We inspect power lines and pipelines far from any runway, and our battery drones turn back too early. We need a hydrogen-powered drone that takes off and lands vertically and cruises on a fixed wing.

1. Volume: 100 aircraft a year.
2. Payload: 4.5 kg under the belly. Our payloads have four M5 screws, 50 mm apart lengthwise and 72 mm across, and need 12 V, 5 A and data. Any load from nothing to 4.5 kg must fly without ballast.
3. Range: 500 km on one filling, fully loaded, at 30 m/s.
4. Hover: two minutes at each end of the flight, drawing about 4.1 kW from a 50 V system. Lift in reserve: at least 1.4 times the loaded weight.
5. Empty mass: 18.8 kg.
6. Span: up to 2.6 m. Taken apart, the largest piece must fit a van bay 1.5 m wide and 2.1 m long.
7. Landing: unprepared ground, touching down at 1.5 m/s, with some sideways drift.
8. Gas: filled in place from our 350 bar quick coupling. Leaked gas must not reach the battery or the switching. A person outside must be able to make the motors dead.
9. Weather: light rain, 0 to 35 °C, parked in the sun.
10. Service: energy store, gas store and power source are exchanged without cutting the airframe.
11. Cost: bare airframe at most €5,000 to make, and tooling at most €60,000 in all.
12. Shop: we form, print, cut, machine, paint and assemble. Suppliers cover composites, foundry work, moulding, sheet metal, extrusion, rubber, bent tube and circuit boards.

**Design reasoning**

**What the flight asks for**

1. **Size for the real weight.** The target is 18.8 kg empty. My piece-by-piece estimate is about 21.2 kg without wiring, so 26.0 kg with gas and payload. I size for 26.0 kg, or 255 N. Wiring adds about 1.2 kg, making 267 N.

2. **Separate lift and cruise.** Hover needs 255 N; cruise at 30 m/s needs about 31 N. Tilting rotors would save a motor, but each would have to suit both thrusts, and the tilt joints would carry the hover load. I use four fixed lift rotors and one pusher. Nothing tilts.

3. **Fuel cell for cruise, battery for hover.** Cruise takes 31 N x 30 m/s / 0.7 = 1.33 kW, before payload, avionics and the power manager's loss; I take a 1.5 kW stack. A stack for the 4.1 kW hover would weigh about 2.3 x 4.1 / 1.5 = 6.3 kg. The small stack and a 2.0 kg battery weigh 4.3 kg.

**Five discs round one body**

4. **Largest propellers that clear by 30 mm.** The lift rotors stand at x = ±605, y = ±500 mm. With 30 inch propellers the front discs would cut the nose by about 17 mm; 28 inch would leave about 8 mm. I take 26 inch, which leaves about 34 mm. The pusher is 24 inch and stands 35 mm off its motor, which leaves about 34 mm to the rear discs. All five can turn together in transition.

5. **Stronger motors in front.** Loaded, the centre of mass is at x = 130. Each front rotor carries 255 x (605 + 130) / 2,420 = 77 N, and each rear one 50 N. At 30 N per N m that is 2.6 and 1.7 N m. The front motors are rated 3 N m and the rear 2.1. All drive directly, on two ball bearings.

**Balance without a tail or ballast**

6. **Swept wing with elevons.** A tail across the boom ends would lie over the rear discs. I sweep the leading edge 30.4°, turn the section up towards its rear for trim, and put elevons far out. At 30 m/s an elevon needs roughly 551 Pa x 0.427 x 0.0415² m³ x 0.5 = 0.20 N m; its servo is rated 2 N m.

7. **Heavy units forward.** I estimate the neutral point at x = 95 and the centre of mass at 119 empty and 130 loaded. With the 2 kg battery at x = -150 instead of 518, the centre would move back 52 mm, behind the neutral point. So the battery lies over the cylinder in the nose, and the pusher's speed controller is forward too. The payload hangs about x = 165.

**Gas on one side, sparks on the other**

8. **A gas-tight wall at x = 118.** The 12 L, 350 bar cylinder lies with its foot in the nose dome. Its shoulder presses a foam ring over the wall's 112 mm hole. Neck, regulator and stack are behind the wall; battery, switch and boards are ahead. Each bay has a leak sensor under its roof. The fill nipple stands under a cap in the top hatch. But the cylinder's body lies on the battery's side, and its plastic liner lets some gas seep. It needs a gas-tight sleeve, vented behind the wall; its fit in the frames is to be worked out.

9. **A plug that carries no motor power.** Pulling the arming plug opens a 10 mA control loop, and the solid-state main switch cuts all five motors. In the top hatch, a hand would have to reach it between front discs only 340 mm apart. So it stands on the left wing tip, about 240 mm outside the nearest disc, with its pull ring outward. Its loop runs through the wing seam.

**An airframe for €5,000**

10. **Formed ASA skins.** Carbon laminate would be lighter, but every skin needs hand lay-up and a cure. Injection moulds for shells this long would exceed the tooling budget. Vacuum-formed ASA needs simple moulds and stands sun. Walls are 0.8 to 1.3 mm, thinnest under the outer wings, where lift puts the skin in tension. The cost aim decides this, and mass pays for it.

11. **Tubes carry the bending.** The front spar is 28 x 1.5 mm 6061-T6. With both motors of a boom at peak, 234 N x 500 mm / 785 mm³ = 149 MPa, even without the rear spar. Gust loads in cruise are still to be worked out. The booms are 30 x 0.7 mm 7075-T6: 129 N x 484 mm / 461 mm³ = 135 MPa at the saddle's mouth. Carbon booms would be lighter, but aluminium also cools the speed controllers inside.

12. **One saddle joins wing, boom and leg.** Two M6 bolts clamp it to metal bushes in the wing, so the printed beam round them does not carry the clamping force.

**Landing on rough ground**

13. **Sprung legs.** Each main leg is a 16 mm tube, then a 12 mm one, inside a hollow fairing. With 114 N sideways at the ground, 0.45 of the loaded weight, the tubes reach about 220 and 227 MPa. The nose leg swings 6.5° against a rubber wedge and gives its foot 24 mm of travel, at about 1,100 N by estimate. Two keel rails spread that load: 722 N x 169 mm / 2 / 314 mm³ = 194 MPa. The same rails take the payload screws, 72.2 mm apart across.

**Leads and hoses**

14. **All inside.** Hover draws 4,100 / 44.4 = 92 A, and all motors at peak 300 A. The bus is 16 mm². Boom leads part at a floating connector that mates as the saddle goes up; servo, lamp and arming leads part at the wing seam. Relief and purge lines end at the belly grille.

**How the pieces are made**

- Skins and hatches: vacuum-formed and routed. The moulds shape the inner face, so ribs fit whatever the wall.
- Frames, deck and plain ribs: laser-cut 3 mm plywood, 6 mm at the wing root.
- Ribs with sleeves, strips, fairings, elevons and winglets: sintered PA12, with no tooling. Hollow pieces need ways out for powder.
- Saddles and motor pods: investment-cast A356-T6, then machined. Milling their thin hollow shapes from solid would turn most of the block to chips.
- Spars, joiners, booms, struts and rails: cut, bent, turned or drilled stock.
- Nose wedge: moulded natural rubber.
- Bought: motors, propellers, controllers, servos, stack, cylinder, regulator, battery, electronics and connectors.

**Order of assembly and service**

1. Join the two lower shells; bond in strips, rails, frames, duct, tail cone and spars.
2. Fit deck, bezel and battery tray; close with the upper shell and the root skins.
3. Pin in the nose leg; bolt up the finished booms with their legs.
4. Plug on the outer wings, one locking screw each.
5. Through the nose, fit pusher controller, cylinder and battery, then the dome.
6. Through the top, fit stack and boards; close the hatches, then fit the propellers and, last of all, the arming plug.

Service runs the same way backwards. The pusher controller comes out only after the cylinder.

**Check against the brief**

- Volume: met; no process here needs more than 100 sets a year.
- Payload: met; screws 50 x 72.2 mm apart, and a belly socket for 12 V, 5 A and data. No ballast: not shown yet, with the centre of mass 5 to 7% of the mean chord ahead of the neutral point, or 4 to 6% with wiring. That is a small margin and rests on an estimate; to be tested. The larger cylinder, about 130 mm longer, moves the centre some 20 mm forward.
- Range: missed. 285 g of gas x 33.3 Wh x 0.55 = 5.2 kWh, which at 1.33 kW gives 3.9 h and about 420 km, less what payload, avionics and recharging take. With 60 W for the payload, about 20 W for avionics and 0.15 kWh for recharging, 500 km needs 1.41 kW x 4.63 h + 0.15 kWh = 6.7 kWh. The cylinder must grow in length to at least 12 x 6.7 / 5.2 = 15.5 L, about 1.0 kg heavier, and the nose with it; the exact size is to be worked out. The stack then gives 1.44 kW, and the power manager may lose another 60 W: all of its 1.5 kW, without the added weight's drag. It must grow too; its size is to be worked out and tested.
- Hover time: met; with wiring and the larger cylinder, each hover takes 4.7 kW x 2 min = 157 Wh of the battery's 333, and the stack recharges it in cruise.
- Hover power: 4.1 kW without wiring, about 4.4 kW with it, and 4.7 kW with the larger cylinder too; missed.
- Lift reserve: to be tested. The front rotors limit it, at 129 / 81 = 1.59 with wiring, but 129 / 86 = 1.50 with the larger cylinder too. They then hover at 96% of their rating, so the sleeve and a larger stack may call for stronger motors.
- Empty mass: missed, by 13%, 19% with wiring, or 24% with the larger cylinder too. This is mostly the price of ASA, nylon and plywood. Will the buyer accept it, with the higher hover power, or pay more for carbon skins, which win back a part?
- Span: met, 2.28 m. Van bay: met, 1.32 x 1.87 m with the lift blades turned lengthwise.
- Touchdown at 1.5 m/s: to be tested. Each 100 N upward on a main foot also bends its raked tubes by about 140 MPa; the peak load, together with drift, must be worked out first. The turning pusher clears the ground by only 79 mm, so it is parked 26° from level.
- Filling in place: not shown; the buyer must say whether the coupling fits the nipple and its 50 mm opening. Outside motor cut-off: met, at the left wing tip, clear of all discs. Gas separation: missed without the sleeve; with it, to be tested for leaks.
- Rain, temperature and parking in the sun: to be tested, once the strain between hot ASA skins and aluminium spars is known.
- Exchange of units: met as drawn, through nose and top hatch. The 196 mm cylinder passes bosses 208 mm apart, and the 234 x 204 mm stack an opening of 391 x 228 mm.
- Shop: met; only castings, bent tube, rubber and the circuit board go to suppliers.
- Cost: neither airframe nor tooling is costed yet, and both must be before release. Formed skins, printed and laser-cut pieces and stock tube serve it; filling and painting the seams works against it.
- Low-speed control: the narrow elevons use much of their 25° near the stall when loaded, and more with the larger cylinder's weight in the nose. To be tested.

**Gas by the battery, range still short**

The model that follows does not yet have the sleeve, the larger cylinder or the larger stack. All three hold up its release, and there is no filling and no start before the sleeve is in.

design.py (build123d, millimetres) builds the pieces and their assembly, and ends with product, the parts list, where each made piece names the folder of its shop programs. Its other words: bodies: what moves as one, the first standing still; joins: how the copies of a body hold; joints: a tree, each at 0 in the pose drawn; stops: copies that meet at the end of a range; loops: pins that close a linkage; cables: drawn only; order: each copy with the way it comes from, and how far; show: about six seconds of the product at work; bends: pressed aside as the other moves; yearly: how many are made in a year; spec: the ratings, loads, sizes and flows of such a product; drives: what moves each axis; tools: tool points with their payload; balances: it walks, flies, swims or balances. Part 1 of 5:

FILE: design.py
import math
from bisect import bisect
from functools import cache

from build123d import *

# x runs to the nose, y to the left wing; the feet stand on z = 0. Left pieces are drawn, right ones mirrored.

# ---------------------------------------------------------------- axes
ROTOR_X, BOOM_Y, BOOM_Z = 605, 500, 410
TAIL_MOTOR_X, THRUST_Z = -813, 384
WING_Z = 472
ELEVON_THROW = 25
# Five 30 inch discs would cut the nose and each other. These keep 30 mm from both, so that all can turn together
LIFT_R, PUSHER_R, EXTENSION = 330, 305, 35  # 26 and 24 inch; the pusher stands off its motor by this much
PUSHER_ANGLE = 154
ROTORS = {"front left": (1, 1, 129), "front right": (1, -1, 50.5), "rear left": (-1, 1, 115), "rear right": (-1, -1, 65)}  # end, side, blade angle

# ---------------------------------------------------------------- body
SKIN, BELLY_SKIN, WING_SKIN = 1.3, 1.2, 1.1
STERN_SKIN, LOWER_ROOT_SKIN, LOWER_WING_SKIN = 1.1, 0.95, 0.8  # the lower shell behind the chin, and the wing's lower skins, which the lift stretches; the steps at their seams are filled
GLUE, BUTT, SLIP, COAT = 0.1, 0.18, 0.3, 0.05  # bond line; the same between two trimmed edges; play of a bonded tube in its bore; primer and paint
NOSE_X, TAIL_X, BELLY_Z, BACK_Z = 557, -828, 231, 551
FLOOR_Z = BELLY_Z + BELLY_SKIN
ROOT_Y = 264  # the wing's skins are bonded to the body's here
CHIN_X = 104  # the lower shell is formed in two lengths; the joint is filled
LAP, STRIP_T = 10, 1.1  # a strip behind each seam laps this far on both skins
FINE, BED, DEEP = 0.1, 0.25, 0.4  # its beds of paste, by how true the formed skin runs there
# x, half width, keel, crown, fullness of the lower half
BODY = [(-900, 38, 346, 422, 2), (TAIL_X, 53, 331, 437, 2), (-700, 80, 303, 465, 2), (-550, 106, 270, 496, 2.1), (-400, 129, 244, 519, 2.4),
        (-250, 147, 226, 533, 2.75), (-100, 162, 213, 542, 2.9), (50, 170, 202, 547, 2.95), (200, 171, 197, 548, 2.95), (330, 166, 198, 548.5, 2.9),
        (450, 155, 207, 545.5, 2.7), (NOSE_X, 139, 224, 532, 2.3), (630, 124, 242, 514, 2.2)]
PARTING = [(-760, THRUST_Z), (-130, WING_Z), (340, WING_Z), (690, THRUST_Z)]  # the shells meet at the widest line
BLEND = 135  # reach of the wing root's blend
LOFT_Y = [0, 24, 47, 68, 87, 103, 117, 129, 139, 147, 154, 160, 166, 172, 178, 185, 193, 203, 216, 231, 247, 265, 287, 315, *range(350, 711, 40)]
STERN_X, STERN_R, STERN_EDGE = -308, 99, 22  # round stern of the flat belly
GRILLE_PITCH, GRILLE_W, GRILLE_FRONT, GRILLE_REAR, GRILLE_STEP, BRIDGE = 24, 10, -4, -382, 19, 6
GRILLE_BRIDGES = [(-210,), (-210, -170), (-210, -129), (-210, -89)]  # by row, from the middle outward
FLANK_SLOTS = [(397, -424, -242, 6), (364, -518, -233, 8), (364, -225, -53, 8), (328, -266, -229, 10), (328, -220, -81, 10)]  # z, from, to, width
SLOT_CUTTER, SLOT_STAND = 60, 20
HATCH_X, HATCH_SIZE, HATCH_OPENING, HATCH_SCREW, TAIL_HATCH_T, HATCH_GAP = -515, (212, 95), (188, 78), 201, 0.9, 0.1
TOP_X, TOP_OPENING, TOP_CORNER, TOP_LAP, HATCH_T = 69, (714, 240), 55, 10, 1.15  # hatch over the stack and the electrics
TOP_BRIDGE = (115, 135)  # a strap across the opening, over the firewall
SILL_W, SILL_LAP, SILL_T, SILL_DEEP, SILL_JOINT_X = 6, 6, 1, 7, -93  # a sill under the rim of each bay stiffens it and carries the gasket
GASKET_W, GASKET_PRESS, HATCH_LIFT = 5, 0.5, SKIN + HATCH_GAP  # the hatch lies hard on the skin, which squeezes its 2.4 mm tape to 1.5 mm
TOP_BAYS = [(TOP_X - TOP_OPENING[0] / 2, TOP_BRIDGE[0]), (TOP_BRIDGE[1], TOP_X + TOP_OPENING[0] / 2)]
TOP_SCREW_X, TOP_SCREW_OUT, TOP_BOSS = range(-243, 381, 124), 5, (7.5, 7.2)  # along both sides, so far outside the opening, into bosses of the sills
TOP_SCREWS = [(TOP_BAYS[0][0] - TOP_SCREW_OUT, 50), *[(x, TOP_OPENING[1] / 2 + TOP_SCREW_OUT) for x in TOP_SCREW_X], (TOP_BRIDGE[1] - TOP_SCREW_OUT, 42), (TOP_BAYS[1][1] + TOP_SCREW_OUT, 50)]
TOP_WEB, TOP_FLANGE, TOP_FRAME_GAP = (1.2, 9), (4.5, 1), 1.5  # an angle frame under the hatch, just inside each sill: width and depth of its web and its flange
TOP_Z = BACK_Z + HATCH_GAP + HATCH_T
PANEL_X, PANEL_SIZE, PANEL_OPENING, PANEL_T = 284, (262, 84), (228, 66), 1.5  # smoked window over the electrics' lamps
MASTER_AT, CHARGE_AT, SOCKET_D = (243, 16), (243, -16), 16  # master switch and charge socket, both black, in the panel
FILLER_D, PAYLOAD_SOCKET_AT = 50, (222, 66)  # the filler cap in the hatch; the payload's socket in the belly; both white
BAY_INLET_X, BAY_INLET_Y = (366, 428), (54, 69, 84)  # cooling air for the electrics: slots in the belly, left of the nose leg
BAY_OUTLET, BAY_OUTLET_PITCH, BAY_OUTLETS, BAY_VENT_X = (6, 52), 9, 6, 389  # slots in the dark panel over the manager's fan, and one that is open to the bay's roof
VENT_X, VENT_SIZE = -112, (120, 12)  # hydrogen vent on the back
DRAIN_X, DRAIN_D = -800, 6  # lets water out of the tail
LIDAR_X, LIDAR_Y, LIDAR_D = 408, (-70, -59), 6
DOME_CENTRE, DOME_SIZE, DOME_X, DOME_T = (515, 0, 383), (207, 142, 153), 579, 1.1
DOME_SCREW_X, DOME_SCREWS, BEZEL_T = 588, range(30, 360, 60), 1.6
PORT_D, STATIC_X, STATIC_Z = 4, 490, 380  # flush air ports: total pressure at the dome's tip, static pressure on both flanks

# ---------------------------------------------------------------- wing
LEAD_X, LEAD_SWEEP = 489, 30.4  # edges at the centreline
TRAIL_X, TRAIL_SWEEP = 40, 25.7
FOIL, REFLEX, REFLEX_AT = 0.1425, 0.4, 0.45  # 11% section; its mean line is arched ahead of this share of the chord and turned up behind it, which trims the wing
SEAM_Y, SEAM_GAP = 660, 0.8  # the seam is square to the leading edge
TIP_Y = 1036  # the winglet is bonded on here
WINGLET = [(TIP_Y, WING_Z, -118.8, -458.6, 0), (1053, 474, -134, -462, 8), (1071, 479, -157, -464, 19), (1091, 489, -193, -467, 34), (1112, 510, -250, -473, 56),
           (1126, 540, -318, -487, 71), (1133, 568, -370, -502, 78)]  # y, z, leading and trailing edge, cant
LANDING_LAMP = (39, 413, 30, 4.5)  # back from the leading edge, out from the seam, width, corners
TIP_LAMP, TIP_LENS_L = (-490, -448, 15), 30  # its notch's rear, front and half height
ARMING_AT = (-312, 1000)  # arming plug, in the left tip's upper skin behind the rear joiner; its grip is 240 mm outside the nearest disc
ELEVON_Y, ELEVON_L, ELEVON_CHORD, ELEVON_R, ELEVON_EDGE, ELEVON_GAP, COVE = 754, 427, 41.5, 8.3, 1.2, 1, 4.5
ELEVON_FLOAT = 2.5  # at its outer end, for the print's tolerance and its growth in the sun; the horn's fork locates its inner end
HINGE_Z = WING_Z - 1.3
CRANK, LINK_L, HORN_T, HORN_Y, BALL_W, HINGE_WIRE, HINGE_BUSH = 12, 62, 3, -208.2, 5, 2, 3.5  # under a low blister on the servo's cover; 276 N at the servo's peak
BUSH_GRIP = 0.04  # the hinge bush's press in the horn
LINK_Y = HORN_Y + (HORN_T + BALL_W) / 2
COVER_X, COVER_Y, COVER_SCREW_X = 107, (-227.5, -153), (45, 100)  # the servo's cover, in the upper skin
COVER_SCREWS = [(x, y) for x in COVER_SCREW_X for y in (-221.6, -159)]
COVER_HOLE, COVER_SINK, COVER_HEAD_DROP = 3.6, 7.4, 0.34  # M3 clearance, ISO 273 coarse; the countersink has the same play, and the head lies so far down in it
SPARS = [(100, 28, 1.5, 25, 495), (185, 16, 1, 14, 535)]
SPAR_BEND, JOINER_IN, JOINER_PLAY, JOINER_WALL, LOCK_Y = 140, (180, 60), (0.1, 0.2), 0.8, -13  # the joiners' ends are turned, the spars' reamed
RIB_T, ROOT_RIB_T, BAY_RIB_Y, MID_RIB_Y, RIB_NOSE, PLUG_X, WIRE_X = 3, 6, 378, 20, 15, -235, 112
PRINT_TURN = 45  # long pieces lie corner to corner in the powder bed
ELEVON_WALL, WINGLET_CAP = 0.8, 3  # the second is the winglet's solid top

# ---------------------------------------------------------------- booms, legs and motors
BOOM_D, BOOM_WALL, BOOM_SEAT = 30, 0.7, 49
SLEEVE_D, SLEEVE_BORE, SLEEVE_X = 34, BOOM_D + SLIP, (-132, 121)
CORED_BORE, DOWEL_X, DOWEL_D, DOWEL_L = 28.4, 106, 4, 6  # the bores as cast; a dowel sets the saddle's station and roll on the boom
PLATE_X, PLATE_W, PLATE_T, WEB_X, WEB_W = (-92, 92), 36, 3, (-75, 70), 18
SADDLE_BOLTS, SADDLE_SEAT_Z, SADDLE_SEAT_D, SADDLE_CABLES = (56, -65), (453, 456), (22, 30), (-16, -37)  # each bolt clamps a milled ring seat inside the wing
SADDLE_SEATS = list(zip(SADDLE_BOLTS, SADDLE_SEAT_Z))
BUSH_D, BUSH_HOLE, BUSH_PILOT, BUSH_FOOT, BUSH_L, WASHER = 12, 6.6, 6, 6, 17, (6.4, 18, 1.6)  # the bush's pilot below the seat; its foot and its whole length above it
POD_D, POD_WALL, POD_TOP, POD_Z, POD_REACH, POD_PIN = 88, 1.6, 3, (-17, 25), 113, 62
MOTOR_Z, MOTOR_PCD, PROP_SEAT, HUB_T, PROP_PCD, PROP_PLATE_T = BOOM_Z + POD_Z[1] - POD_TOP, 40, 58, 12, 22, 2
BLADE = [(0.03, 12, 24, 10, 0, 0), (0.1, 12, 23, 8, 10, 0), (0.2, 15, 47, 6.5, 23, -1), (0.31, 18, 62, 5.5, 21, 0), (0.5, 18, 56, 4.2, 15, 2), (0.75, 15, 41, 3, 10, 5),
         (0.95, 11, 26, 2, 8, 8), (1, 4, 15, 1.4, 7, 9)]  # share of the radius, leading edge, chord, thickness, pitch angle, rise
LEG_SKIN, LEG_WALL, LEG_RIB, CORE_T, TAB_T = 1.2, 0.9, 1.5, 6, 4  # edge radius and wall of the blades
MAIN_LEG = dict(origin=(0, 0, 372), lean=5, length=378, root=(68, -104, 26), tip=(-326, -385, 15.5), bolts=(-4, -56), bolt_z=385, bolt=5, vents=(0.15, 0.7))
NOSE_LEG = dict(origin=(0, 0, 219), lean=0, length=203, root=(484, 360, 26), tip=(608, 547, 16), tang=(384, 434, 230.5), vents=(0.14,))
NOSE_STOP, NOSE_PIVOT, NOSE_PIN, NOSE_PIN_GRIP, NOSE_PLAY = (425, 225), (393, 225), (5, 20), 0.04, 0.2  # the leg swings on its rear pin; the front one stands in a slot of the tang
NOSE_SWING, BUFFER_T, BUFFER_SLOPE, BUFFER_GRIP = 6.5, 3.5, 11, 0.3  # degrees; the blade's top is a black rubber wedge, so thick at the trailing edge, and preloaded
NOSE_WINDOWS = [(170, 130, 13), (106, 72, 10), (58, 38, 7)]  # down the middle of the bar: the heights of their ends, and their widths
NOSE_HEAD, NOSE_SHOULDER, TANG_SLOT = 10, (478, 150), (390, 441)  # the blade's solid head and the bar's shoulder bear the wedge; the tang rises through the belly
STRUTS, STRUT_LAP, STRUT_TOP, STRUT_FOOT = [(16, 1.9, 340), (12, 1.5)], 40, 394.3, 12  # diameter, wall and length of the tubes in a main leg, and the heights of their ends
BLADE_SPLIT = 0.6  # a main blade is sintered in two lengths, which fit the powder bed; the joint is filled
BOSS_D, BOSS_L = 21, 46  # the strut's socket reaches so far from its bolt, down into the blade
NOSE_SOCKET, NOSE_SCREWS, NOSE_SLOT = (485, 352, 28), (466, 374), (383, 440)  # its screws, and the ends of the slot in which the tang swings

# ---------------------------------------------------------------- inside
PLY = 3
FRONT_FRAME_X, MID_FRAME_X, FIREWALL_X, TAIL_FRAME_X = 440, 205, 118, -540  # gas fittings and stack lie behind the firewall; battery, switch and boards ahead of it
WALL_FRONT, WALL_REAR = FIREWALL_X + PLY / 2, FIREWALL_X - PLY / 2
GROMMET_Y, GROMMET_Z, GROMMET_D = (70, -36), 514, 18
PUSHER_WAY = (-124, 428)  # where the pusher's leads pass mid frame and firewall, as (y, z)
GROMMETS = [*[(y, GROMMET_Z) for y in GROMMET_Y], PUSHER_WAY]
TRIGGER_AT, TRIGGER_HOLE = (-41, 460), 6  # where the relief device's trigger line passes firewall and mid frame, as (y, z)
SHIELD_X, SHIELD_T, SHIELD_ANGLE = (400, 620), 2, 110  # fire barrier between cylinder and battery
FILL_X, FILL_Z, FILL_D, FILL_H = 78, 521, 12, 28  # the fill receptacle's place on its shelf, its thread, and its height over the shelf
DECK_Z, DECK_X, DECK_W = WING_Z + SPARS[0][1] / 2 + GLUE, (WALL_FRONT + GLUE, 404), 206
DECK_TOP = DECK_Z + PLY
TANK_D, TANK_L, TANK_X, TANK_Z, TANK_END, LINER_T, LINER_GRIP = 196, 577, 678, 356, 22, 3, 0.6  # 12 L, 350 bar, neck M18 x 1.5; it lies with its foot in the dome
LINER_GAP, LINER_LOBES, LOBE_R = 1.4, 12, 3  # only the rings' lobes grip the cylinder; the gap between them takes its tolerance and its growth when filled
NECK_X, REGULATOR_L = TANK_X - TANK_L, 35
REGULATOR_X = NECK_X - REGULATOR_L / 2
SEAL_D, SEAL_T, PAD_D, PAD_T, PAD_GAP = (112, 140), 12, 24, 6, 4.5  # closed-cell foam at the cylinder's shoulder and foot; it takes up its tolerance and its growth when filled
YOKE_X, YOKE_Y, YOKE_T, YOKE_W, YOKE_EAR, CAMERA_Y = 577, 110, 2.5, 24, 4, 17
DOUBLER, DOUBLER_T, FRAME_PAD_T = (36, 60, 15), 5, 6  # a length of channel over each of the nose socket's screws
RIM_W, RIM_TOP = 10, 50  # the frame pad's arms round the cylinder's hole, and their ends over its axis
RAIL, RAIL_X = (12, 20), (WALL_FRONT + GLUE, 486)
RAIL_Y = (DOUBLER[1] + RAIL[0]) / 2 + GLUE
PAYLOAD_X, RIVET_NUT_D, RIVET_NUT_GRIP, PAYLOAD_HOLE = (140, 190), 7, 0.1, 11  # four M5 in the rails, close to the centre of mass
STACK_X, STACK_SIZE, STACK_Z, FAN_X, MOUNT_X, MOUNT_Y = -38, (198, 190, 156), 290, 50, 110, 55
DUCT_X, DUCT_Z, DUCT_W, DUCT_WALL, DUCT_TAIL = (-196, 92), 280, 168, 1.1, (160, 26)  # the last: width and height of its part over the grille's rear
PURGE_X = -228
PUSHER_ESC_X, PUSHER_ESC_Z, PUSHER_ESC_EAR = 382, 402, 45  # the pusher's controller hangs beside the cylinder, far forward for the balance
ESC_BEAM_Y, ESC_BEAM_H, TENON_H = -111, 28, 8  # its beam's inner face and height, and the height of the beam's tenons
TENON_Z = [PUSHER_ESC_Z + way * (ESC_BEAM_H - TENON_H) / 2 for way in (-1, 1)]  # in mid frame and front frame, clear of their windows
BOARD_X, BOARD_SIZE, BOARD_T, BOARD_CORNER, BOARD_HOLES, STANDOFF = 212, (140, 90), 1.6, 4, (65, 40), 6
INLET_X, INLET_Y, OUTLET_X = 55, (0, -24), (16, -16, -46)  # on the board: plus and minus studs; sockets for front, rear and pusher
HUB_X, HUB_Y, SIGNALS_AT = -65, 24, (46, 40)  # the ends of the row of CAN sockets; the socket for current and voltage
MANAGER_AT, MANAGER_HOLES = (350, 0), (44, 32)
BATTERY_X, BATTERY_SIZE, STRAP_Y, STRAP = 518, (186, 120, 41), 30, (20, 1)  # over the cylinder; it slides out through the bezel
BATTERY_SOCKET, BATTERY_PLUG = (22, 34, 25), (12, 26, 14)  # its plug mates as it slides home
TRAY_Z, TRAY_T, LEDGE_Y = TANK_Z + TANK_D / 2 + LINER_T + 2 * GLUE, 1.5, 45


# ================================================================ the skin
def tan(degrees):
    return math.tan(math.radians(degrees))


def cos(degrees):
    return math.cos(math.radians(degrees))


def sin(degrees):
    return math.sin(math.radians(degrees))


def block(x0, x1, y0, y1, z0, z1, at=Plane.XY):
    return at * Solid.make_box(x1 - x0, y1 - y0, z1 - z0, Plane((x0, y0, z0)))


def slab(z0, z1):
    return block(-1500, 1500, -1500, 1500, z0, z1)


def rod(a, b, d, at=Plane.XY):
    return at * Solid.make_cylinder(d / 2, (Vector(b) - Vector(a)).length, Plane(a, z_dir=Vector(b) - Vector(a)))


def ring(bore, d, z0, z1):
    tube = rod((0, 0, z0), (0, 0, z1), d)
    return tube - rod((0, 0, z0), (0, 0, z1), bore) if bore else tube


def piece(*shapes):
    with BuildPart() as part:
        add(list(shapes))
    return part.part


def local(frame, part):
    return piece(frame.to_local_coords(part))


def mirrored(part):
    return piece(part.mirror(Plane.XZ))


def span(side=1):
    """At the seam's front end: x square to the leading edge, y along it."""
    return Plane((LEAD_X - SEAM_Y * tan(LEAD_SWEEP), side * SEAM_Y, WING_Z), x_dir=(cos(LEAD_SWEEP), side * sin(LEAD_SWEEP), 0), z_dir=(0, 0, 1))


def hinge(side=1):
    """At the middle of the elevon's axis, which is y."""
    ahead = Vector(cos(TRAIL_SWEEP), side * sin(TRAIL_SWEEP), 0)
    return Plane(Vector(TRAIL_X - ELEVON_Y * tan(TRAIL_SWEEP), side * ELEVON_Y, HINGE_Z) + ahead * (ELEVON_CHORD - WING_SKIN), x_dir=ahead, z_dir=(0, 0, 1))


def through(rows, x):
    """The row at x, on smooth curves through the rows."""
    k = min(max(bisect(rows, (x,)) - 1, 0), len(rows) - 2)
    o, a, b, c = rows[max(k - 1, 0)], rows[k], rows[k + 1], rows[min(k + 2, len(rows) - 1)]
    h = b[0] - a[0]
    t = min(max((x - a[0]) / h, 0), 1)
    return [(1 + 2 * t) * (1 - t) ** 2 * q + t * t * (3 - 2 * t) * r + t * (1 - t) * h * ((1 - t) * (r - p) / (b[0] - o[0]) - t * (s - q) / (c[0] - a[0]))
            for p, q, r, s in zip(o[1:], a[1:], b[1:], c[1:])]


def parting(x, y=0):
    """Height of the seam between upper and lower skins."""
    (x0, z0), (x1, z1) = PARTING[:2] if x < 0 else PARTING[2:]
    t = min(max((x - x0) / (x1 - x0), 0), 1)
    return WING_Z if abs(y) > 300 else z0 + (z1 - z0) * t ** 3 * (10 - 15 * t + 6 * t * t)


def chord_ends(y):
    """Leading and trailing edge, with their root fillets."""
    y = abs(y) if abs(y) > 160 else 80 + y * y / 320
    root = (max(400 - y, 0) / 230) ** 3
    return LEAD_X - y * tan(LEAD_SWEEP) + 50 * root, TRAIL_X - y * tan(TRAIL_SWEEP) - 92 * root


def foil_squared(s):
    """The aerofoil of wings, legs and blades: the square of its height at the share s of its chord."""
    return s * (1 - s) * (1.1 - min(max(s, 0), 1)) / 1.1 / (1 + max(-s, s - 1, 0))


FOIL_PEAK = math.sqrt(foil_squared(0.35))


def camber(s, side):
    """How much fuller the wing's upper (1) or lower (-1) face is than the aerofoil."""
    return 1 + side * REFLEX * (REFLEX_AT - min(max(s, 0), 1))


def outside(x, y, z):
    """About how far a point lies outside the moulds, which shape the skins' inner face: body and wing, blended."""
    half, keel, crown, full = through(BODY, x)
    mid = parting(x, y)
    rise, n, high = (z - mid, 2, crown - mid) if z > mid else (mid - z, full, mid - keel)
    past = max(x - NOSE_X - 15, TAIL_X - 15 - x, 0) / 110
    body = (((abs(y) / half) ** n + (rise / high) ** n) ** (1 / n) + past ** 3 - 1) * half
    lead, trail = chord_ends(y)
    s = (lead - x) / (lead - trail)
    thick = (FOIL * (lead - trail)) ** 2 * foil_squared(s)
    rise /= camber(s, 1 if z > mid else -1)
    wing = math.sqrt(max(rise ** 2 - thick + max(x - lead, trail - x, 0) ** 2 + 45 ** 2, 0)) - 45
    reach = BLEND / (1 + ((x - 150) / 360) ** 4)
    return min(body, wing) - max(reach - abs(body - wing), 0) ** 3 / (6 * reach * reach)


def reach_skin(path):
    """Where path(t), which starts inside and ends outside for t from 0 to 1, meets the moulds' surface."""
    low, high = 0, 1
    for _ in range(30):
        t = (low + high) / 2
        low, high = (t, high) if outside(*path(t)) < 0 else (low, t)
    return Vector(path(low))


def skin_z(x, y, side):
    """Height of the skin's inner face, above (1) or below (-1) the seam."""
    return reach_skin(lambda t: (x, y, parting(x, y) + side * 300 * t)).Z


def skin_normal(p, level=False):
    return Vector([outside(*(p + d)) - outside(*(p - d)) for d in (Vector(0.02, 0, 0), Vector(0, 0.02, 0), Vector(0, 0, 0 if level else 0.02))]).normalized()


def on_back(x, y=0):
    """A plane on the inner face of the body's back, with its x across the body."""
    p = Vector(x, y, min(skin_z(x, y, 1), BACK_Z - SKIN))
    n = skin_normal(p) if p.Z < BACK_Z - SKIN else Vector(0, 0, 1)
    return Plane(p, x_dir=(0, n.Z, -n.Y), z_dir=n)


@cache
def skin_row(y, side, count=28):
    """Points and normals of the section at y, from its front to its rear."""
    start = sum(chord_ends(max(y, 200))) / 2
    front, rear = (reach_skin(lambda t: (start + way * t, y, parting(start + way * t, y) + side * BUTT / 2)) for way in (1200, -1200))
    row = []
    for k in range(count + 1):
        x = (front.X + rear.X) / 2 + (front.X - rear.X) / 2 * cos(180 * k / count)
        p = front if k == 0 else rear if k == count else Vector(x, y, skin_z(x, y, side))
        n = skin_normal(p, k in (0, count))
        row.append((p, n if y < 300 else Vector(n.X, 0, n.Z) / (1 - n.Y ** 2)))
    return row


def curve(points):
    return Edge.make_spline([tuple(p) for p in points], parameters=list(range(len(points))))


def closed(a, b):
    """Two curves that run the same way, joined at both ends."""
    return Wire([a, Edge.make_line(a @ 1, b @ 1), b.reversed(), Edge.make_line(b @ 0, a @ 0)])


def skin_edge(y, side, offset):
    points = [p + n * offset for p, n in skin_row(abs(y), side)]
    return curve([(p.X, math.copysign(p.Y, y), p.Z) for p in points])


WHOLE = tuple([-y for y in LOFT_Y[:0:-1]] + LOFT_Y)
OUTER = (440, TIP_Y + 20)


@cache
def skin_loft(side, inner, outer, stations=WHOLE):
    """The skin between two offsets from the moulds' surface, lofted along the span."""
    return Solid.make_loft([closed(skin_edge(y, side, outer), skin_edge(y, side, inner)) for y in stations])


@cache
def skin_plug(side, offset, stations=WHOLE):
    """All that the skin encloses, carried on past the seam with draft."""
    wires, base = [], WING_Z - side * 120
    for y in stations:
        edge = skin_edge(y, side, offset)
        feet = [(p.X + way * 0.6 * abs(base - p.Z), y, base) for p, way in ((edge @ 1, -1), (edge @ 0, 1))]
        wires.append(Wire([edge, *Wire.make_polygon([edge @ 1, *feet, edge @ 0], close=False).edges()]))
    return Solid.make_loft(wires)


@cache
def wing_room(offset=-GLUE):
    """The inside of the straight wing, less the bond line; or out to another offset."""
    return Solid.make_loft([closed(skin_edge(y, 1, offset), skin_edge(y, -1, offset)) for y in OUTER])


@cache
def wing_core(wall):
    """The inside of the straight wing, less a wall above and below; it stops short of both edges."""
    return Solid.make_loft([closed(*[curve([p - (0, 0, side * wall) for p, _ in skin_row(y, side)[2:-4]]) for side in (1, -1)]) for y in OUTER])


def foil(lead, trail, thick, side, offset=0.0, rake=0.0, arched=False, count=16):
    """One face of an aerofoil, as (along, across), from its leading edge. rake: the slope of its edges along the span; arched: with the wing's camber."""
    def squared(s):
        return (thick / 2 / FOIL_PEAK * (camber(s, side) if arched else 1)) ** 2 * foil_squared(s)

    points = []
    for k in range(count + 1):
        s = (1 - cos(180 * k / count)) / 2
        high = math.sqrt(max(squared(s), 0))
        n = Vector((squared(s + 1e-5) - squared(s - 1e-5)) / 2e-5 / (lead - trail), 2 * high).normalized()
        out = offset * math.hypot(1, rake * n.X)
        points.append((lead - s * (lead - trail) + out * n.X, side * (high + out * n.Y)))
    return points


def foil_wire(at, lead, trail, over, under, offset=0.0, rake=0.0, arched=False):
    return Wire([curve([at.from_local_coords(p) for p in foil(lead, trail, thick, side, offset, rake, arched)][::side]) for thick, side in ((over, 1), (under, -1))])


def body_box(z0, z1):
    return block(TAIL_X, NOSE_X, -ROOT_Y + BUTT / 2, ROOT_Y - BUTT / 2, z0, z1)


def stern(inset):
    """The round stern of the belly, before the flat is cut."""
    with BuildPart() as part:
        with BuildSketch(Plane.XY.offset(BELLY_Z - 5 + inset)):
            with Locations((STERN_X + 125, 0)):
                SlotCenterToCenter(250, 2 * (STERN_R - 3 - inset))
        extrude(amount=72, taper=-6)
        fillet(part.faces().sort_by(Axis.Z)[0].edges(), STERN_EDGE - inset)
    return part.part


def section(x, inset):
    """Points round the body's inside at x, as (y, z)."""
    points = []
    for a in range(-90, 270, 9):
        way = Vector(0, cos(a), sin(a))
        p = reach_skin(lambda t: Vector(x, 0, THRUST_Z) + way * 330 * t)
        p -= way * inset / skin_normal(p).dot(way)
        points.append((p.Y, p.Z))
    return points


def frame_edge(x, start, done, step=7):
    """Points up the body's flank, as (y, z), that keep a bond line over a frame's thickness."""
    def gap(p):
        return max(outside(x + d, p.X, p.Y) for d in (-PLY / 2, PLY / 2))

    points, p = [], Vector(start)
    while not points or not done(*points[-1]):
        for _ in range(6):
            slope = Vector([(gap(p + d) - gap(p - d)) / 0.02 for d in (Vector(0.01, 0), Vector(0, 0.01))])
            p -= slope.normalized() * (gap(p) / slope.length + 1.3 * GLUE)
        points.append((p.X, p.Y))
        p += Vector(-slope.Y, slope.X).normalized() * step
    return points


def on_flank(x, z, side=1):
    """A plane on the outer face of the body's flank."""
    p = reach_skin(lambda t: (x, side * 290 * t, z))
    return Plane(p + skin_normal(p) * BELLY_SKIN, z_dir=skin_normal(p))


def flank_cut(z, a, b):
    """Where the slotting cutter's axis stands at each end of a flank slot."""
    start, end = (Vector(x, reach_skin(lambda t: (x, 250 * t, z)).Y + STERN_SKIN) for x in (a, b))
    way = (end - start).normalized()
    return [p + Vector(-way.Y, way.X) * SLOT_STAND + way * inward * math.sqrt(SLOT_CUTTER ** 2 / 4 - SLOT_STAND ** 2) for p, inward in ((start, 1), (end, -1))]


def belly_slots():
    """(y, from, to) of each slot in the belly: the grille, the tang's way and the electrics' inlet."""
    slots = []
    for row in range(-3, 4):
        ends = [GRILLE_REAR + abs(row) * GRILLE_STEP, *[x + way * BRIDGE / 2 for x in GRILLE_BRIDGES[abs(row)] for way in (-1, 1)], GRILLE_FRONT - abs(row) * GRILLE_STEP]
        slots += [(row * GRILLE_PITCH, a, b) for a, b in zip(ends[::2], ends[1::2])]
    return [*slots, (0, *TANG_SLOT), *[(y, *BAY_INLET_X) for y in BAY_INLET_Y]]


# ================================================================ body
STATIC_SEATS = [on_flank(STATIC_X, STATIC_Z, side) for side in (1, -1)]
PAYLOAD_POINTS = [(x, side * RAIL_Y) for side in (1, -1) for x in PAYLOAD_X]


def lower_skin(wall):
    middle, belly = skin_plug(-1, wall / 2), FLOOR_Z - wall
    with BuildPart() as shell:
        add(skin_loft(-1, 0, wall))
        add(stern(BELLY_SKIN - wall) - middle)
        add(stern(BELLY_SKIN), mode=Mode.SUBTRACT)
        add(body_box(belly, 600), mode=Mode.INTERSECT)
        add((middle + stern(BELLY_SKIN - wall / 2)) & body_box(belly, FLOOR_Z))
        with BuildSketch(Plane.XY.offset(BELLY_Z - 1)):
            for y, a, b in belly_slots():
                with Locations(((a + b) / 2, y)):
                    SlotOverall(b - a, GRILLE_W)
            with Locations(*[(LIDAR_X, y) for y in LIDAR_Y]):
                Circle(LIDAR_D / 2)
            with Locations(*[(x, 0) for x in NOSE_SCREWS]):
                Circle(2.25)
            with Locations(*PAYLOAD_POINTS):  # shut by flush white screws
                Circle(PAYLOAD_HOLE / 2)
            with Locations(PAYLOAD_SOCKET_AT):
                Circle((SOCKET_D + SLIP) / 2)
        extrude(amount=BELLY_SKIN + 2, mode=Mode.SUBTRACT)
        for z, a, b, width in FLANK_SLOTS:
            start, end = flank_cut(z, a, b)
            with BuildSketch(Plane.XY.offset(z - width / 2)):
                SlotCenterPoint((start + end) / 2, end, SLOT_CUTTER)
                mirror(about=Plane.XZ)
            extrude(amount=width, dir=(0, 0, 1), mode=Mode.SUBTRACT)
        add([rod((DRAIN_X, 0, 300), (DRAIN_X, 0, 350), DRAIN_D), *[rod((0, 0, -4), (0, 0, 2), PORT_D, seat) for seat in STATIC_SEATS]], mode=Mode.SUBTRACT)
    return shell.part


def make_lower_shell():
    return piece(lower_skin(STERN_SKIN) & block(TAIL_X - 1, CHIN_X - BUTT / 2, -300, 300, 200, 500))


def make_chin_shell():
    return piece(lower_skin(BELLY_SKIN) & block(CHIN_X + BUTT / 2, NOSE_X + 1, -300, 300, 200, 500))


HATCH_SEATS = [on_back(HATCH_X + way * HATCH_SCREW) for way in (1, -1)]
TOP_SEATS = [on_back(x, side * y) for x, y in TOP_SCREWS for side in (1, -1)]
BACK_SEATS = HATCH_SEATS + TOP_SEATS


def make_upper_shell():
    with BuildPart() as shell:
        add(skin_loft(1, 0, SKIN) & body_box(300, BACK_Z))
        add(skin_plug(1, SKIN / 2) & slab(BACK_Z - SKIN, BACK_Z))
        with BuildSketch(Plane.XY.offset(405)):
            with Locations((HATCH_X, 0)):
                Ellipse(*HATCH_OPENING)
            for a, b in TOP_BAYS:
                with Locations(((a + b) / 2, 0)):
                    RectangleRounded(b - a, TOP_OPENING[1], TOP_CORNER)
        extrude(amount=200, mode=Mode.SUBTRACT)
        add([rod((0, 0, -3), (0, 0, 5), 3.4, seat) for seat in BACK_SEATS], mode=Mode.SUBTRACT)
    return shell.part


def make_top_hatch():
    with BuildPart() as hatch:
        add(skin_loft(1, HATCH_LIFT, HATCH_LIFT + HATCH_T) & body_box(300, TOP_Z))
        add(skin_plug(1, HATCH_LIFT + HATCH_T / 2) & slab(TOP_Z - HATCH_T, TOP_Z))
        with BuildSketch(Plane.XY.offset(405)):
            with Locations((TOP_X, 0)):
                RectangleRounded(*[size + 2 * TOP_LAP for size in TOP_OPENING], TOP_CORNER + TOP_LAP)
            with Locations((VENT_X, 0)):
                SlotOverall(*VENT_SIZE, mode=Mode.SUBTRACT)
            with Locations((PANEL_X, 0)):
                RectangleRounded(*PANEL_OPENING, 6.5, mode=Mode.SUBTRACT)
            with Locations((FILL_X, 0)):  # straight over the fill receptacle
                Circle(FILLER_D / 2, mode=Mode.SUBTRACT)
        extrude(amount=200, mode=Mode.INTERSECT)
        add([rod((0, 0, -3), (0, 0, 6), 3.4, seat) for seat in TOP_SEATS], mode=Mode.SUBTRACT)
    return hatch.part


@cache
def back(lift):
    """All under the body's back, which is raised by lift from its inner face."""
    return skin_plug(1, lift) & block(-400, 500, -140, 140, 485, BACK_Z + lift - SKIN)


def bay_band(bay, outer, inner):
    """An upright band round one of the top hatch's bays, between two insets from the edge of its opening."""
    a, b = TOP_BAYS[bay]
    with BuildPart() as band:
        with BuildSketch(Plane.XY.offset(488)):
            with Locations(((a + b) / 2, 0)):
                for inset, mode in ((outer, Mode.ADD), (inner, Mode.SUBTRACT)):
                    RectangleRounded(b - a - 2 * inset, TOP_OPENING[1] - 2 * inset, TOP_CORNER - inset, mode=mode)
        extrude(amount=80)
    return band.part


@cache
def hatch_frame(bay):
    """Bonded under the top hatch, which it holds down on the gasket between the screws."""
    inset, lift, down = SILL_W + TOP_FRAME_GAP, HATCH_LIFT - GLUE, Pos(0, 0, -TOP_WEB[1])
    with BuildPart() as part:
        add(bay_band(bay, inset, inset + TOP_WEB[0]) & back(lift))
        add(bay_band(bay, inset, inset + TOP_FLANGE[0]) & down * back(lift + TOP_FLANGE[1]))
        add(down * back(lift), mode=Mode.SUBTRACT)
    return part.part


def make_front_hatch_frame():
    return hatch_frame(1)


# The rear bay's frame is sintered in two lengths, which fit the powder bed; they meet at a pair of screws
def make_middle_hatch_frame():
    return piece(hatch_frame(0) & block(TOP_SCREW_X[1] + GLUE / 2, 500, -140, 140, 490, 600))


def make_rear_hatch_frame():
    return piece(hatch_frame(0) & block(-400, TOP_SCREW_X[1] - GLUE / 2, -140, 140, 490, 600))


@cache
def sill(bay):
    """Bonded under the rim of a bay. A rib ties each boss to its web; the bosses' holes are blind, so that no gas or rain passes them."""
    (a, b), half = TOP_BAYS[bay], TOP_OPENING[1] / 2 - TOP_CORNER
    seats = [seat for seat in TOP_SEATS if (seat.origin.X > FIREWALL_X) == bay]
    with BuildPart() as part:
        add(bay_band(bay, SILL_W - SILL_T, SILL_W))
        with BuildSketch(Plane.XY.offset(488)):
            for seat in seats:
                screw = Vector(seat.origin.X, seat.origin.Y)
                centre = Vector(min(max(screw.X, a + TOP_CORNER), b - TOP_CORNER), min(max(screw.Y, -half), half))
                web = centre + (screw - centre).normalized() * (TOP_CORNER - SILL_W + SILL_T)
                SlotCenterPoint((screw + web) / 2, web, 1.2)
        extrude(amount=80)
        add(Pos(0, 0, -SILL_DEEP) * back(-GLUE), mode=Mode.SUBTRACT)
        add(bay_band(bay, -SILL_LAP, SILL_W) - back(-GLUE - SILL_T))
        add([rod((0, 0, -TOP_BOSS[1]), (0, 0, 1), TOP_BOSS[0], seat) for seat in seats])
        add(back(-GLUE), mode=Mode.INTERSECT)
        add([rod((0, 0, 1 - TOP_BOSS[1]), (0, 0, 1), 4, seat) for seat in seats], mode=Mode.SUBTRACT)
    return part.part


def make_front_sill():
    return sill(1)


# The rear bay's sill ends on the firewall. It is sintered in two lengths, which fit the powder bed
def make_middle_sill():
    return piece(sill(0) & block(SILL_JOINT_X + GLUE / 2, WALL_REAR - GLUE, -140, 140, 480, 600))


def make_rear_sill():
    return piece(sill(0) & block(-400, SILL_JOINT_X - GLUE / 2, -140, 140, 480, 600))


def make_tail_hatch():
    with BuildPart() as hatch:
        with BuildSketch(Plane.XY.offset(400)):
            with Locations((HATCH_X, 0)):
                Ellipse(*HATCH_SIZE)
        extrude(amount=200)
        add(skin_loft(1, HATCH_LIFT, HATCH_LIFT + TAIL_HATCH_T), mode=Mode.INTERSECT)
        add([rod((0, 0, -3), (0, 0, 6), 3.4, seat) for seat in HATCH_SEATS], mode=Mode.SUBTRACT)
    return hatch.part


def nut_block(k):
    """Crowned to the roof at the tail hatch's front (0) or rear (1)."""
    r, x = 6.5, HATCH_SEATS[k].origin.X
    crown = r * r / 2 / (skin_z(x, 0, 1) - skin_z(x, r, 1))
    with BuildPart() as nut:
        Cylinder(r, 8, align=(Align.CENTER, Align.CENTER, Align.MAX))
        chamfer(nut.edges().filter_by(GeomType.CIRCLE).sort_by(Axis.Z)[0], 0.5)
        add(rod((0, -10, -crown - GLUE), (0, 10, -crown - GLUE), 2 * crown), mode=Mode.INTERSECT)
        Hole(2)
    return nut.part


def make_front_nut_block():
    return nut_block(0)


def make_rear_nut_block():
    return nut_block(1)


PANEL_UNITS = [MASTER_AT, CHARGE_AT]
OUTLET_SLOTS = [*[MANAGER_AT[0] + BAY_OUTLET_PITCH * (k - (BAY_OUTLETS - 1) / 2) for k in range(BAY_OUTLETS)], BAY_VENT_X]


def make_battery_panel():
    with BuildPart() as panel:
        with BuildSketch():
            RectangleRounded(*PANEL_SIZE, 26)
            with Locations(*[(x - PANEL_X, y) for x, y in PANEL_UNITS]):
                Circle((SOCKET_D + SLIP) / 2, mode=Mode.SUBTRACT)
            with Locations(*[(x - PANEL_X, 0) for x in OUTLET_SLOTS]):
                SlotOverall(*BAY_OUTLET[::-1], rotation=90, mode=Mode.SUBTRACT)
        extrude(amount=PANEL_T)
    return panel.part


def dome_ring(x, inset):
    """The dome's section at x, as (y, z)."""
    a, b, c = (size - inset for size in DOME_SIZE)
    share = math.sqrt(1 - ((x - DOME_CENTRE[0]) / a) ** 2)
    return [(b * share * cos(t), DOME_CENTRE[2] + c * share * sin(t)) for t in range(-90, 270, 9)]

def dome_seat(angle):
    """A plane on the dome's outer face, at one of its screws."""
    a, b, c = DOME_SIZE
    x = DOME_SCREW_X - DOME_CENTRE[0]
    p = Vector(x, b * cos(angle) * math.sqrt(1 - (x / a) ** 2), c * sin(angle) * math.sqrt(1 - (x / a) ** 2))
    return Plane(p + Vector(DOME_CENTRE), z_dir=(p.X / a ** 2, p.Y / b ** 2, p.Z / c ** 2))


def dome_body(inset):
    ball = Solid.make_sphere(100, Plane.YZ, 0, 90)
    return Pos(DOME_CENTRE) * ball.transform_geometry(Matrix([[(size - inset) / 100 * (i == k) for i in range(4)] for k, size in enumerate(DOME_SIZE)]))


DOME_TIP = Plane(Vector(DOME_CENTRE) + (DOME_SIZE[0], 0, 0), z_dir=(1, 0, 0))


def make_dome():
    with BuildPart() as dome:
        add(dome_body(0) & block(DOME_X + GLUE, 800, -200, 200, 200, 600))
        add(dome_body(DOME_T), mode=Mode.SUBTRACT)
        add([rod((0, 0, -4), (0, 0, 2), PORT_D, DOME_TIP), *[rod((0, 0, -4), (0, 0, 2), 3.4, dome_seat(a)) for a in DOME_SCREWS]], mode=Mode.SUBTRACT)
    return dome.part


def ring_loft(*rings):
    return Solid.make_loft([Wire([Edge.make_spline([(x, y, z) for y, z in points], periodic=True, parameters=list(range(len(points) + 1)))]) for x, points in rings], ruled=True)


def make_bezel():
    """The dark ring behind the dome: the nose frame, with a spigot each way."""
    rear, face, front, step = NOSE_X - 14, NOSE_X + GLUE, DOME_SCREW_X + 7, DOME_T + 0.3
    with BuildPart() as bezel:
        add(ring_loft((face, section(NOSE_X, -SKIN)), (DOME_X, dome_ring(DOME_X, 0))) & slab(BELLY_Z, 600))
        add(ring_loft((rear, section(rear, 0.4)), (face + 1, section(face + 1, 0.4))) & slab(FLOOR_Z + GLUE, 600))
        add(ring_loft((DOME_X - 1, dome_ring(DOME_X - 1, step)), (front, dome_ring(front, step))))
        room, wall = (ring_loft((rear - 1, section(rear - 1, 0.4 + t)), (face + 3, section(face + 3, 0.4 + t)), (DOME_X - 2, dome_ring(DOME_X - 2, step + t)),
                                (front + 1, dome_ring(front + 1, step + t))) for t in (BEZEL_T, BEZEL_T / 2))
        add(room & slab(FLOOR_Z + GLUE + BEZEL_T, 600), mode=Mode.SUBTRACT)
        for angle in DOME_SCREWS:
            add(rod((0, 0, -step - 1), (0, 0, -step - 7), 9, dome_seat(angle)))
            add(rod((0, 0, 0), (0, 0, -12), 4, dome_seat(angle)), mode=Mode.SUBTRACT)
        for side in (1, -1):  # a boss on a web for the yoke's screw, and a ledge for the battery's tray
            add([block(rear + 3, YOKE_X, *sorted((side * y, side * 160)), z0, z1) & wall for y, z0, z1 in ((YOKE_Y, TANK_Z - 2.5, TANK_Z + 2.5), (LEDGE_Y, TRAY_Z - 4, TRAY_Z - GLUE))])
            add(rod((YOKE_X - 12, side * YOKE_Y, TANK_Z), (YOKE_X, side * YOKE_Y, TANK_Z), 12))
            add(rod((YOKE_X - 10, side * YOKE_Y, TANK_Z), (YOKE_X + 1, side * YOKE_Y, TANK_Z), 5), mode=Mode.SUBTRACT)
    return bezel.part


def tail_radius(x):
    return through(BODY, x)[0] - 0.2


TAIL_CONE_X, TAIL_CONE_R, TAIL_CONE_WALL, TAIL_CABLE = -852, 45, 1, (36, GROMMET_D / 2)
TAIL_CONE = [(TAIL_CONE_R, TAIL_CONE_X - TAIL_MOTOR_X), (tail_radius(TAIL_X), TAIL_X - TAIL_MOTOR_X), (tail_radius(TAIL_MOTOR_X + POD_TOP), POD_TOP)]
TAIL_BORE = [*[(r - TAIL_CONE_WALL, z) for r, z in TAIL_CONE[:2]], *[(tail_radius(TAIL_MOTOR_X - 4) - TAIL_CONE_WALL, z) for z in (-4, 0)]]  # it ends square, for the recessing blade


def make_tail_cone():
    """The pusher's seat, bonded into the tail. Its axis is z, from the motor's base."""
    with BuildPart() as cone:
        with BuildSketch(Plane.XZ):
            Polygon(*TAIL_CONE, (0, POD_TOP), (0, 0), *TAIL_BORE[::-1], align=None)
        revolve(axis=Axis.Z)
        with Locations((0, 0, POD_TOP)):
            Hole(11)
            with PolarLocations(MOTOR_PCD / 2, 4, 45):
                Hole(2.25)
            with PolarLocations(TAIL_CABLE[0], 8):
                Hole(TAIL_CABLE[1], POD_TOP)
    return cone.part


FRAME_REACH = ROOT_Y - ROOT_RIB_T / 2 - GLUE


def frame(flanks, corners, windows, reach=FRAME_REACH, holes=(), mortise_z=None):
    """A bulkhead, drawn as (y, z): the skin's curves, then straight corners to the centreline; it is cut off at the floor, the roof and its reach.
    Windows are mirrored; holes and the mortise for the controller's beam are not."""
    with BuildPart() as part:
        with BuildSketch():
            with BuildLine():
                for flank in flanks:
                    Spline(*flank)
                for a, b in zip(flanks, flanks[1:]):
                    Line(a[-1], b[0])
                Polyline(flanks[-1][-1], *corners, (0, flanks[0][0][1]), flanks[0][0])
            make_face()
            with Locations((0, FLOOR_Z + GLUE)):
                Rectangle(reach, BACK_Z - SKIN - FLOOR_Z - 2 * GLUE, align=(Align.MIN, Align.MIN), mode=Mode.INTERSECT)
            mirror(about=Plane.YZ)
            for y, z, w, h, r in windows:
                with Locations((y, z), (-y, z)):
                    Circle(r, mode=Mode.SUBTRACT) if w == h == 2 * r else RectangleRounded(w, h, r, mode=Mode.SUBTRACT)
            for y, z, d in holes:
                with Locations((y, z)):
                    Circle(d / 2, mode=Mode.SUBTRACT)
            if mortise_z:
                with Locations((ESC_BEAM_Y - PLY / 2, mortise_z)):
                    Rectangle(PLY + 2 * GLUE, TENON_H + 2 * GLUE, mode=Mode.SUBTRACT)
        extrude(amount=PLY)
    return part.part


def round_window(y, z, d):
    return y, z, d, d, d / 2


TANK_HOLE = round_window(0, TANK_Z, TANK_D + 2 * LINER_T)
RAIL_NOTCH = (RAIL_Y, FLOOR_Z, RAIL[0] + 0.6, 2 * (RAIL[1] + 2 * GLUE), 0.3)


def ring_frame(x, windows, reach, holes=(), mortise_z=None):
    """A bulkhead that is bonded to both shells."""
    lower, upper = frame_edge(x, (60, 220), lambda y, z: y > reach), frame_edge(x, (reach + 3, 500), lambda y, z: y < 8)
    return frame([lower, upper], [(0, upper[-1][1])], windows, reach, holes, mortise_z)


def make_front_frame():
    """The battery's tray passes through it, on two shoulders. Two notches under the roof let gas from the nose reach the leak sensor and the vent."""
    wide, high = BATTERY_SIZE[1] + 2 * TRAY_T + 1.4, BATTERY_SIZE[2] + TRAY_T + 4
    keyhole = [(0, TRAY_Z - GLUE + high / 2, wide, high, 0.3), (0, TRAY_Z - 8, 2 * LEDGE_Y, 24, 2)]
    return ring_frame(FRONT_FRAME_X, [TANK_HOLE, RAIL_NOTCH, *keyhole, (120, 362, 16, 60, 7), (48, 521, 56, 20, 8), round_window(22, 546, 18)], 150, mortise_z=TENON_Z[1])


def make_frame_pad():
    """Trebles the front frame's foot, where the rails bring it the nose leg's load, and the rim of the cylinder's hole, which carries that load up the sides."""
    (y, z, wide, high, corner), foot, rim = RAIL_NOTCH, FLOOR_Z + GLUE, TANK_D / 2 + LINER_T + RIM_W
    with BuildPart() as pad:
        with BuildSketch():
            with Locations((0, TANK_Z)):
                Circle(rim)
            with Locations((0, TANK_Z + RIM_TOP)):
                Rectangle(2 * rim, rim, align=(Align.CENTER, Align.MIN), mode=Mode.SUBTRACT)
            with Locations((0, foot)):
                Trapezoid(156, 42, 66, align=(Align.CENTER, Align.MIN))
            with Locations((0, TANK_Z)):
                Circle(TANK_D / 2 + LINER_T, mode=Mode.SUBTRACT)
            with Locations((y, z), (-y, z)):
                RectangleRounded(wide, high, corner, mode=Mode.SUBTRACT)
        extrude(amount=FRAME_PAD_T)
    return pad.part


def make_mid_frame():
    """Reaches out under the wing's root to its rib, with a notch for the rear spar."""
    edge, spar_y = frame_edge(MID_FRAME_X, (60, 220), lambda y, z: y > ROOT_Y), (LEAD_X - SPARS[1][0] - MID_FRAME_X) / tan(LEAD_SWEEP)
    windows = [TANK_HOLE, RAIL_NOTCH, (spar_y, DECK_Z, 41, 2 * (DECK_Z - WING_Z) + SPARS[1][1] + 1, 8), (130, 348, 30, 76, 14), round_window(*PUSHER_WAY, 50), round_window(102, 269, 30),
               (78, 464, 36, 22, 9)]
    return frame([edge], [(edge[-1][0], DECK_Z - GLUE), (0, DECK_Z - GLUE)], windows, holes=[(*TRIGGER_AT, TRIGGER_HOLE)], mortise_z=TENON_Z[0])


def make_firewall():
    """Gas-tight, and filleted with adhesive all round. The cylinder's shoulder shuts its big hole; the leads and the trigger line are sealed into grommets."""
    return ring_frame(FIREWALL_X, [round_window(0, TANK_Z, SEAL_D[0])], FRAME_REACH, [*[(*at, GROMMET_D) for at in GROMMETS], (*TRIGGER_AT, TRIGGER_HOLE)])


def make_controller_beam():
    """Tenoned into mid frame and front frame, and drawn as (x, z); it carries the pusher's controller, and screens the cylinder from it."""
    with BuildPart() as beam:
        with BuildSketch():
            with Locations(((MID_FRAME_X + FRONT_FRAME_X) / 2, PUSHER_ESC_Z)):
                Rectangle(FRONT_FRAME_X - MID_FRAME_X - PLY - 2 * GLUE, ESC_BEAM_H)
            with Locations((MID_FRAME_X + GLUE, TENON_Z[0]), (FRONT_FRAME_X - GLUE, TENON_Z[1])):
                Rectangle(PLY + 2 * GLUE, TENON_H)
            with Locations(*[(PUSHER_ESC_X + way * PUSHER_ESC_EAR, PUSHER_ESC_Z) for way in (1, -1)]):
                Circle(1.7, mode=Mode.SUBTRACT)
        extrude(amount=PLY)
    return beam.part


def make_fill_bracket():
    """A shelf on the firewall's gas side, which holds the fill receptacle up under the filler cap."""
    wall, half, deep, thick = WALL_REAR - GLUE, 14, 40, 3
    with BuildPart() as bracket:
        with BuildSketch(Plane.XZ):
            Polygon((wall, FILL_Z), (FILL_X - half, FILL_Z), (FILL_X - half, FILL_Z - thick), (wall - 2, FILL_Z - deep), (wall, FILL_Z - deep), align=None)
        extrude(amount=half, both=True)
        add(block(FILL_X - half, wall - 2, 1.5 - half, half - 1.5, FILL_Z - deep, FILL_Z - thick), mode=Mode.SUBTRACT)
        with Locations((FILL_X, 0, FILL_Z)):
            Hole((FILL_D + SLIP) / 2, thick)
    return bracket.part


def make_tail_frame():
    """A horseshoe under the tail hatch, bonded to both shells."""
    edge = frame_edge(TAIL_FRAME_X, (3, 270), lambda y, z: z > 446)
    return frame([edge], [(0, edge[-1][1])], [(0, 408, 164, 224, 81)])


def make_tank_liner():
    """The rubber ring in each of the two frames that carry the tank, which slides in by hand on its lobes."""
    with BuildPart() as liner:
        with BuildSketch():
            Circle(TANK_D / 2 + LINER_T)
            Circle(TANK_D / 2 + LINER_GAP, mode=Mode.SUBTRACT)
            with PolarLocations(TANK_D / 2 - LINER_GRIP + LOBE_R, LINER_LOBES):
                Circle(LOBE_R)
            Circle(TANK_D / 2 + LINER_T, mode=Mode.INTERSECT)
        extrude(amount=PLY)
    return liner.part


def make_tank_seal():
    with BuildPart() as seal:
        Cylinder(SEAL_D[1] / 2, SEAL_T, align=(Align.CENTER, Align.CENTER, Align.MIN))
        Hole(SEAL_D[0] / 2)
    return seal.part


def make_tank_pad():
    with BuildPart() as pad:
        Cylinder(PAD_D / 2, PAD_T, align=(Align.CENTER, Align.CENTER, Align.MIN))
    return pad.part


YOKE_FRONT = TANK_X + PAD_GAP + YOKE_T


def make_yoke():
    """A stirrup round the cylinder's foot: it presses the shoulder on its seal, and carries the camera."""
    r = TANK_D / 2 + PAD_GAP + YOKE_T
    with BuildPart() as yoke:
        with BuildSketch(Plane.XY.offset(TANK_Z)):
            for inset, mode in ((0, Mode.ADD), (YOKE_T, Mode.SUBTRACT)):
                with Locations((YOKE_FRONT - r, 0)):
                    RectangleRounded(2 * (r - inset), 2 * (r - inset), r - TANK_END - inset, mode=mode)
            with Locations((YOKE_X, 0)):
                Rectangle(2 * r, 3 * r, align=(Align.MAX, Align.CENTER), mode=Mode.SUBTRACT)
            with Locations(*[(YOKE_X + YOKE_EAR / 2, side * YOKE_Y) for side in (1, -1)]):
                Rectangle(YOKE_EAR, 14)
        extrude(amount=YOKE_W / 2, both=True)
        add([rod((x - 5, side * y, TANK_Z), (x + 5, side * y, TANK_Z), d) for x, y, d in ((YOKE_X, YOKE_Y, 4.5), (YOKE_FRONT, CAMERA_Y, 3.4)) for side in (1, -1)], mode=Mode.SUBTRACT)
    return yoke.part


def make_rail():
    """Keel longeron; it takes the nose leg's load and the payload's to the frames: 1100 N on the nose foot gives 190 MPa."""
    with BuildPart() as rail:
        with BuildSketch(Plane.YZ):
            Rectangle(*RAIL)
            Rectangle(RAIL[0] - 2, RAIL[1] - 2, mode=Mode.SUBTRACT)
        extrude(amount=RAIL_X[1] - RAIL_X[0])
        add([rod((x - RAIL_X[0], 0, -RAIL[1]), (x - RAIL_X[0], 0, 0), RIVET_NUT_D) for x in PAYLOAD_X], mode=Mode.SUBTRACT)
    return rail.part


def corners(x, holes, y=0):
    return [(x + i * holes[0], y + k * holes[1]) for i in (-1, 1) for k in (-1, 1)]


STANDOFFS = corners(BOARD_X, BOARD_HOLES) + corners(MANAGER_AT[0], MANAGER_HOLES, MANAGER_AT[1])


def make_deck():
    with BuildPart() as deck:
        with BuildSketch():
            with Locations((sum(DECK_X) / 2, 0)):
                RectangleRounded(DECK_X[1] - DECK_X[0], DECK_W, 6)
            with Locations(*STANDOFFS):
                Circle(1.7, mode=Mode.SUBTRACT)
            for x, length in ((164, 62), (254, 76)):
                for y, width in ((0, 60), (72, 42), (-72, 42)):
                    with Locations((x, y)):
                        RectangleRounded(length, width, 8, mode=Mode.SUBTRACT)
            with Locations((MANAGER_AT[0] - 26, 0)):
                RectangleRounded(44, 46, 8, mode=Mode.SUBTRACT)
            with Locations((DECK_X[1], DECK_W / 2)):  # the battery's leads come up here
                RectangleRounded(50, 120, 6, mode=Mode.SUBTRACT)
        extrude(amount=PLY)
    return deck.part


BATTERY_Z, BATTERY_REAR = TRAY_Z + TRAY_T, BATTERY_X - BATTERY_SIZE[0] / 2
BATTERY_SOCKET_X = (BATTERY_REAR - TRAY_T - GLUE - BATTERY_SOCKET[0], BATTERY_REAR - TRAY_T - GLUE)


def battery_plug(play):
    """On the battery's rear face, at the middle of the socket's height; z = 0 is the tray's floor."""
    long, wide, high = BATTERY_PLUG
    middle = BATTERY_SOCKET[2] / 2
    return block(BATTERY_REAR - long - play, BATTERY_REAR, -wide / 2 - play, wide / 2 + play, middle - high / 2 - play, middle + high / 2 + play)


def make_battery_tray():
    """Open at the front; two straps draw the battery against its rear wall."""
    (length, width, _), rim, (rear, front), half = BATTERY_SIZE, 14, BATTERY_SOCKET_X, BATTERY_SOCKET[1] / 2
    with BuildPart() as tray:
        add(block(BATTERY_REAR - TRAY_T, BATTERY_REAR + length, -width / 2 - 0.4 - TRAY_T, width / 2 + 0.4 + TRAY_T, 0, rim))
        add(block(BATTERY_REAR, BATTERY_REAR + length, -width / 2 - 0.4, width / 2 + 0.4, TRAY_T, rim), mode=Mode.SUBTRACT)
        chamfer(tray.edges().filter_by(Axis.Y).group_by(Axis.X)[-1].group_by(Axis.Z)[-1], 8)
        add(block(rear - GLUE - TRAY_T, front + GLUE, -half, half, 0, rim))
        add([block(rear - GLUE, front + GLUE, -half, half, TRAY_T, rim), Pos(0, 0, TRAY_T) * battery_plug(0.6)], mode=Mode.SUBTRACT)
    return tray.part


STACK_MOUNTS = corners(STACK_X, (MOUNT_X, MOUNT_Y))


def make_duct():
    """Carries the stack, and leads its fans' air to the grille, so that it cannot return to the intakes. Water on the floor drains into it."""
    (rear, front), foot, (tail_w, tail_h) = DUCT_X, FLOOR_Z + GLUE, DUCT_TAIL
    with BuildPart() as duct:
        add(block(rear, front, -DUCT_W / 2, DUCT_W / 2, foot, DUCT_Z))
        add(block(rear + DUCT_WALL, front - DUCT_WALL, DUCT_WALL - DUCT_W / 2, DUCT_W / 2 - DUCT_WALL, foot, DUCT_Z - DUCT_WALL - 0.1), mode=Mode.SUBTRACT)
        add(block(rear - 1, rear + 5, -tail_w / 2 - GLUE, tail_w / 2 + GLUE, foot, foot + tail_h + GLUE), mode=Mode.SUBTRACT)
        add([rod((x, -DUCT_W, foot), (x, DUCT_W, foot), 6) for x in (rear + 30, front - 10)], mode=Mode.SUBTRACT)
        for x, y in STACK_MOUNTS:
            add(rod((x, y, DUCT_Z - 9), (x, y, DUCT_Z), 11))
            add(block(x - 0.7, x + 0.7, *sorted((y, math.copysign(DUCT_W / 2 - 0.5, y))), DUCT_Z - 18, DUCT_Z - 1))
        for places, radius, depth in ((STACK_MOUNTS, 2.5, 20), ([(STACK_X + FAN_X, 0), (STACK_X - FAN_X, 0)], 48.5, 3), ([(REGULATOR_X, 0)], 3.5, 3)):
            with Locations(*[(x, y, DUCT_Z) for x, y in places]):
                Hole(radius, depth)
    return duct.part


def make_duct_tail():
    """Covers the rear of the grille; its open end goes into the duct."""
    foot, (wide, high), wall = FLOOR_Z + GLUE, DUCT_TAIL, 0.9
    with BuildPart() as tail:
        for inset, mode in ((0, Mode.ADD), (wall, Mode.SUBTRACT)):
            with BuildSketch(Plane.XY.offset(foot)):
                with Locations((STERN_X, 0)):
                    Circle(wide / 2 - inset)
                    Rectangle(DUCT_X[0] + 4 - STERN_X, wide - 2 * inset, align=(Align.MIN, Align.CENTER))
            extrude(amount=high - inset, mode=mode)
        with Locations((PURGE_X, 0, foot + high)):
            Hole(3, 3)
    return tail.part
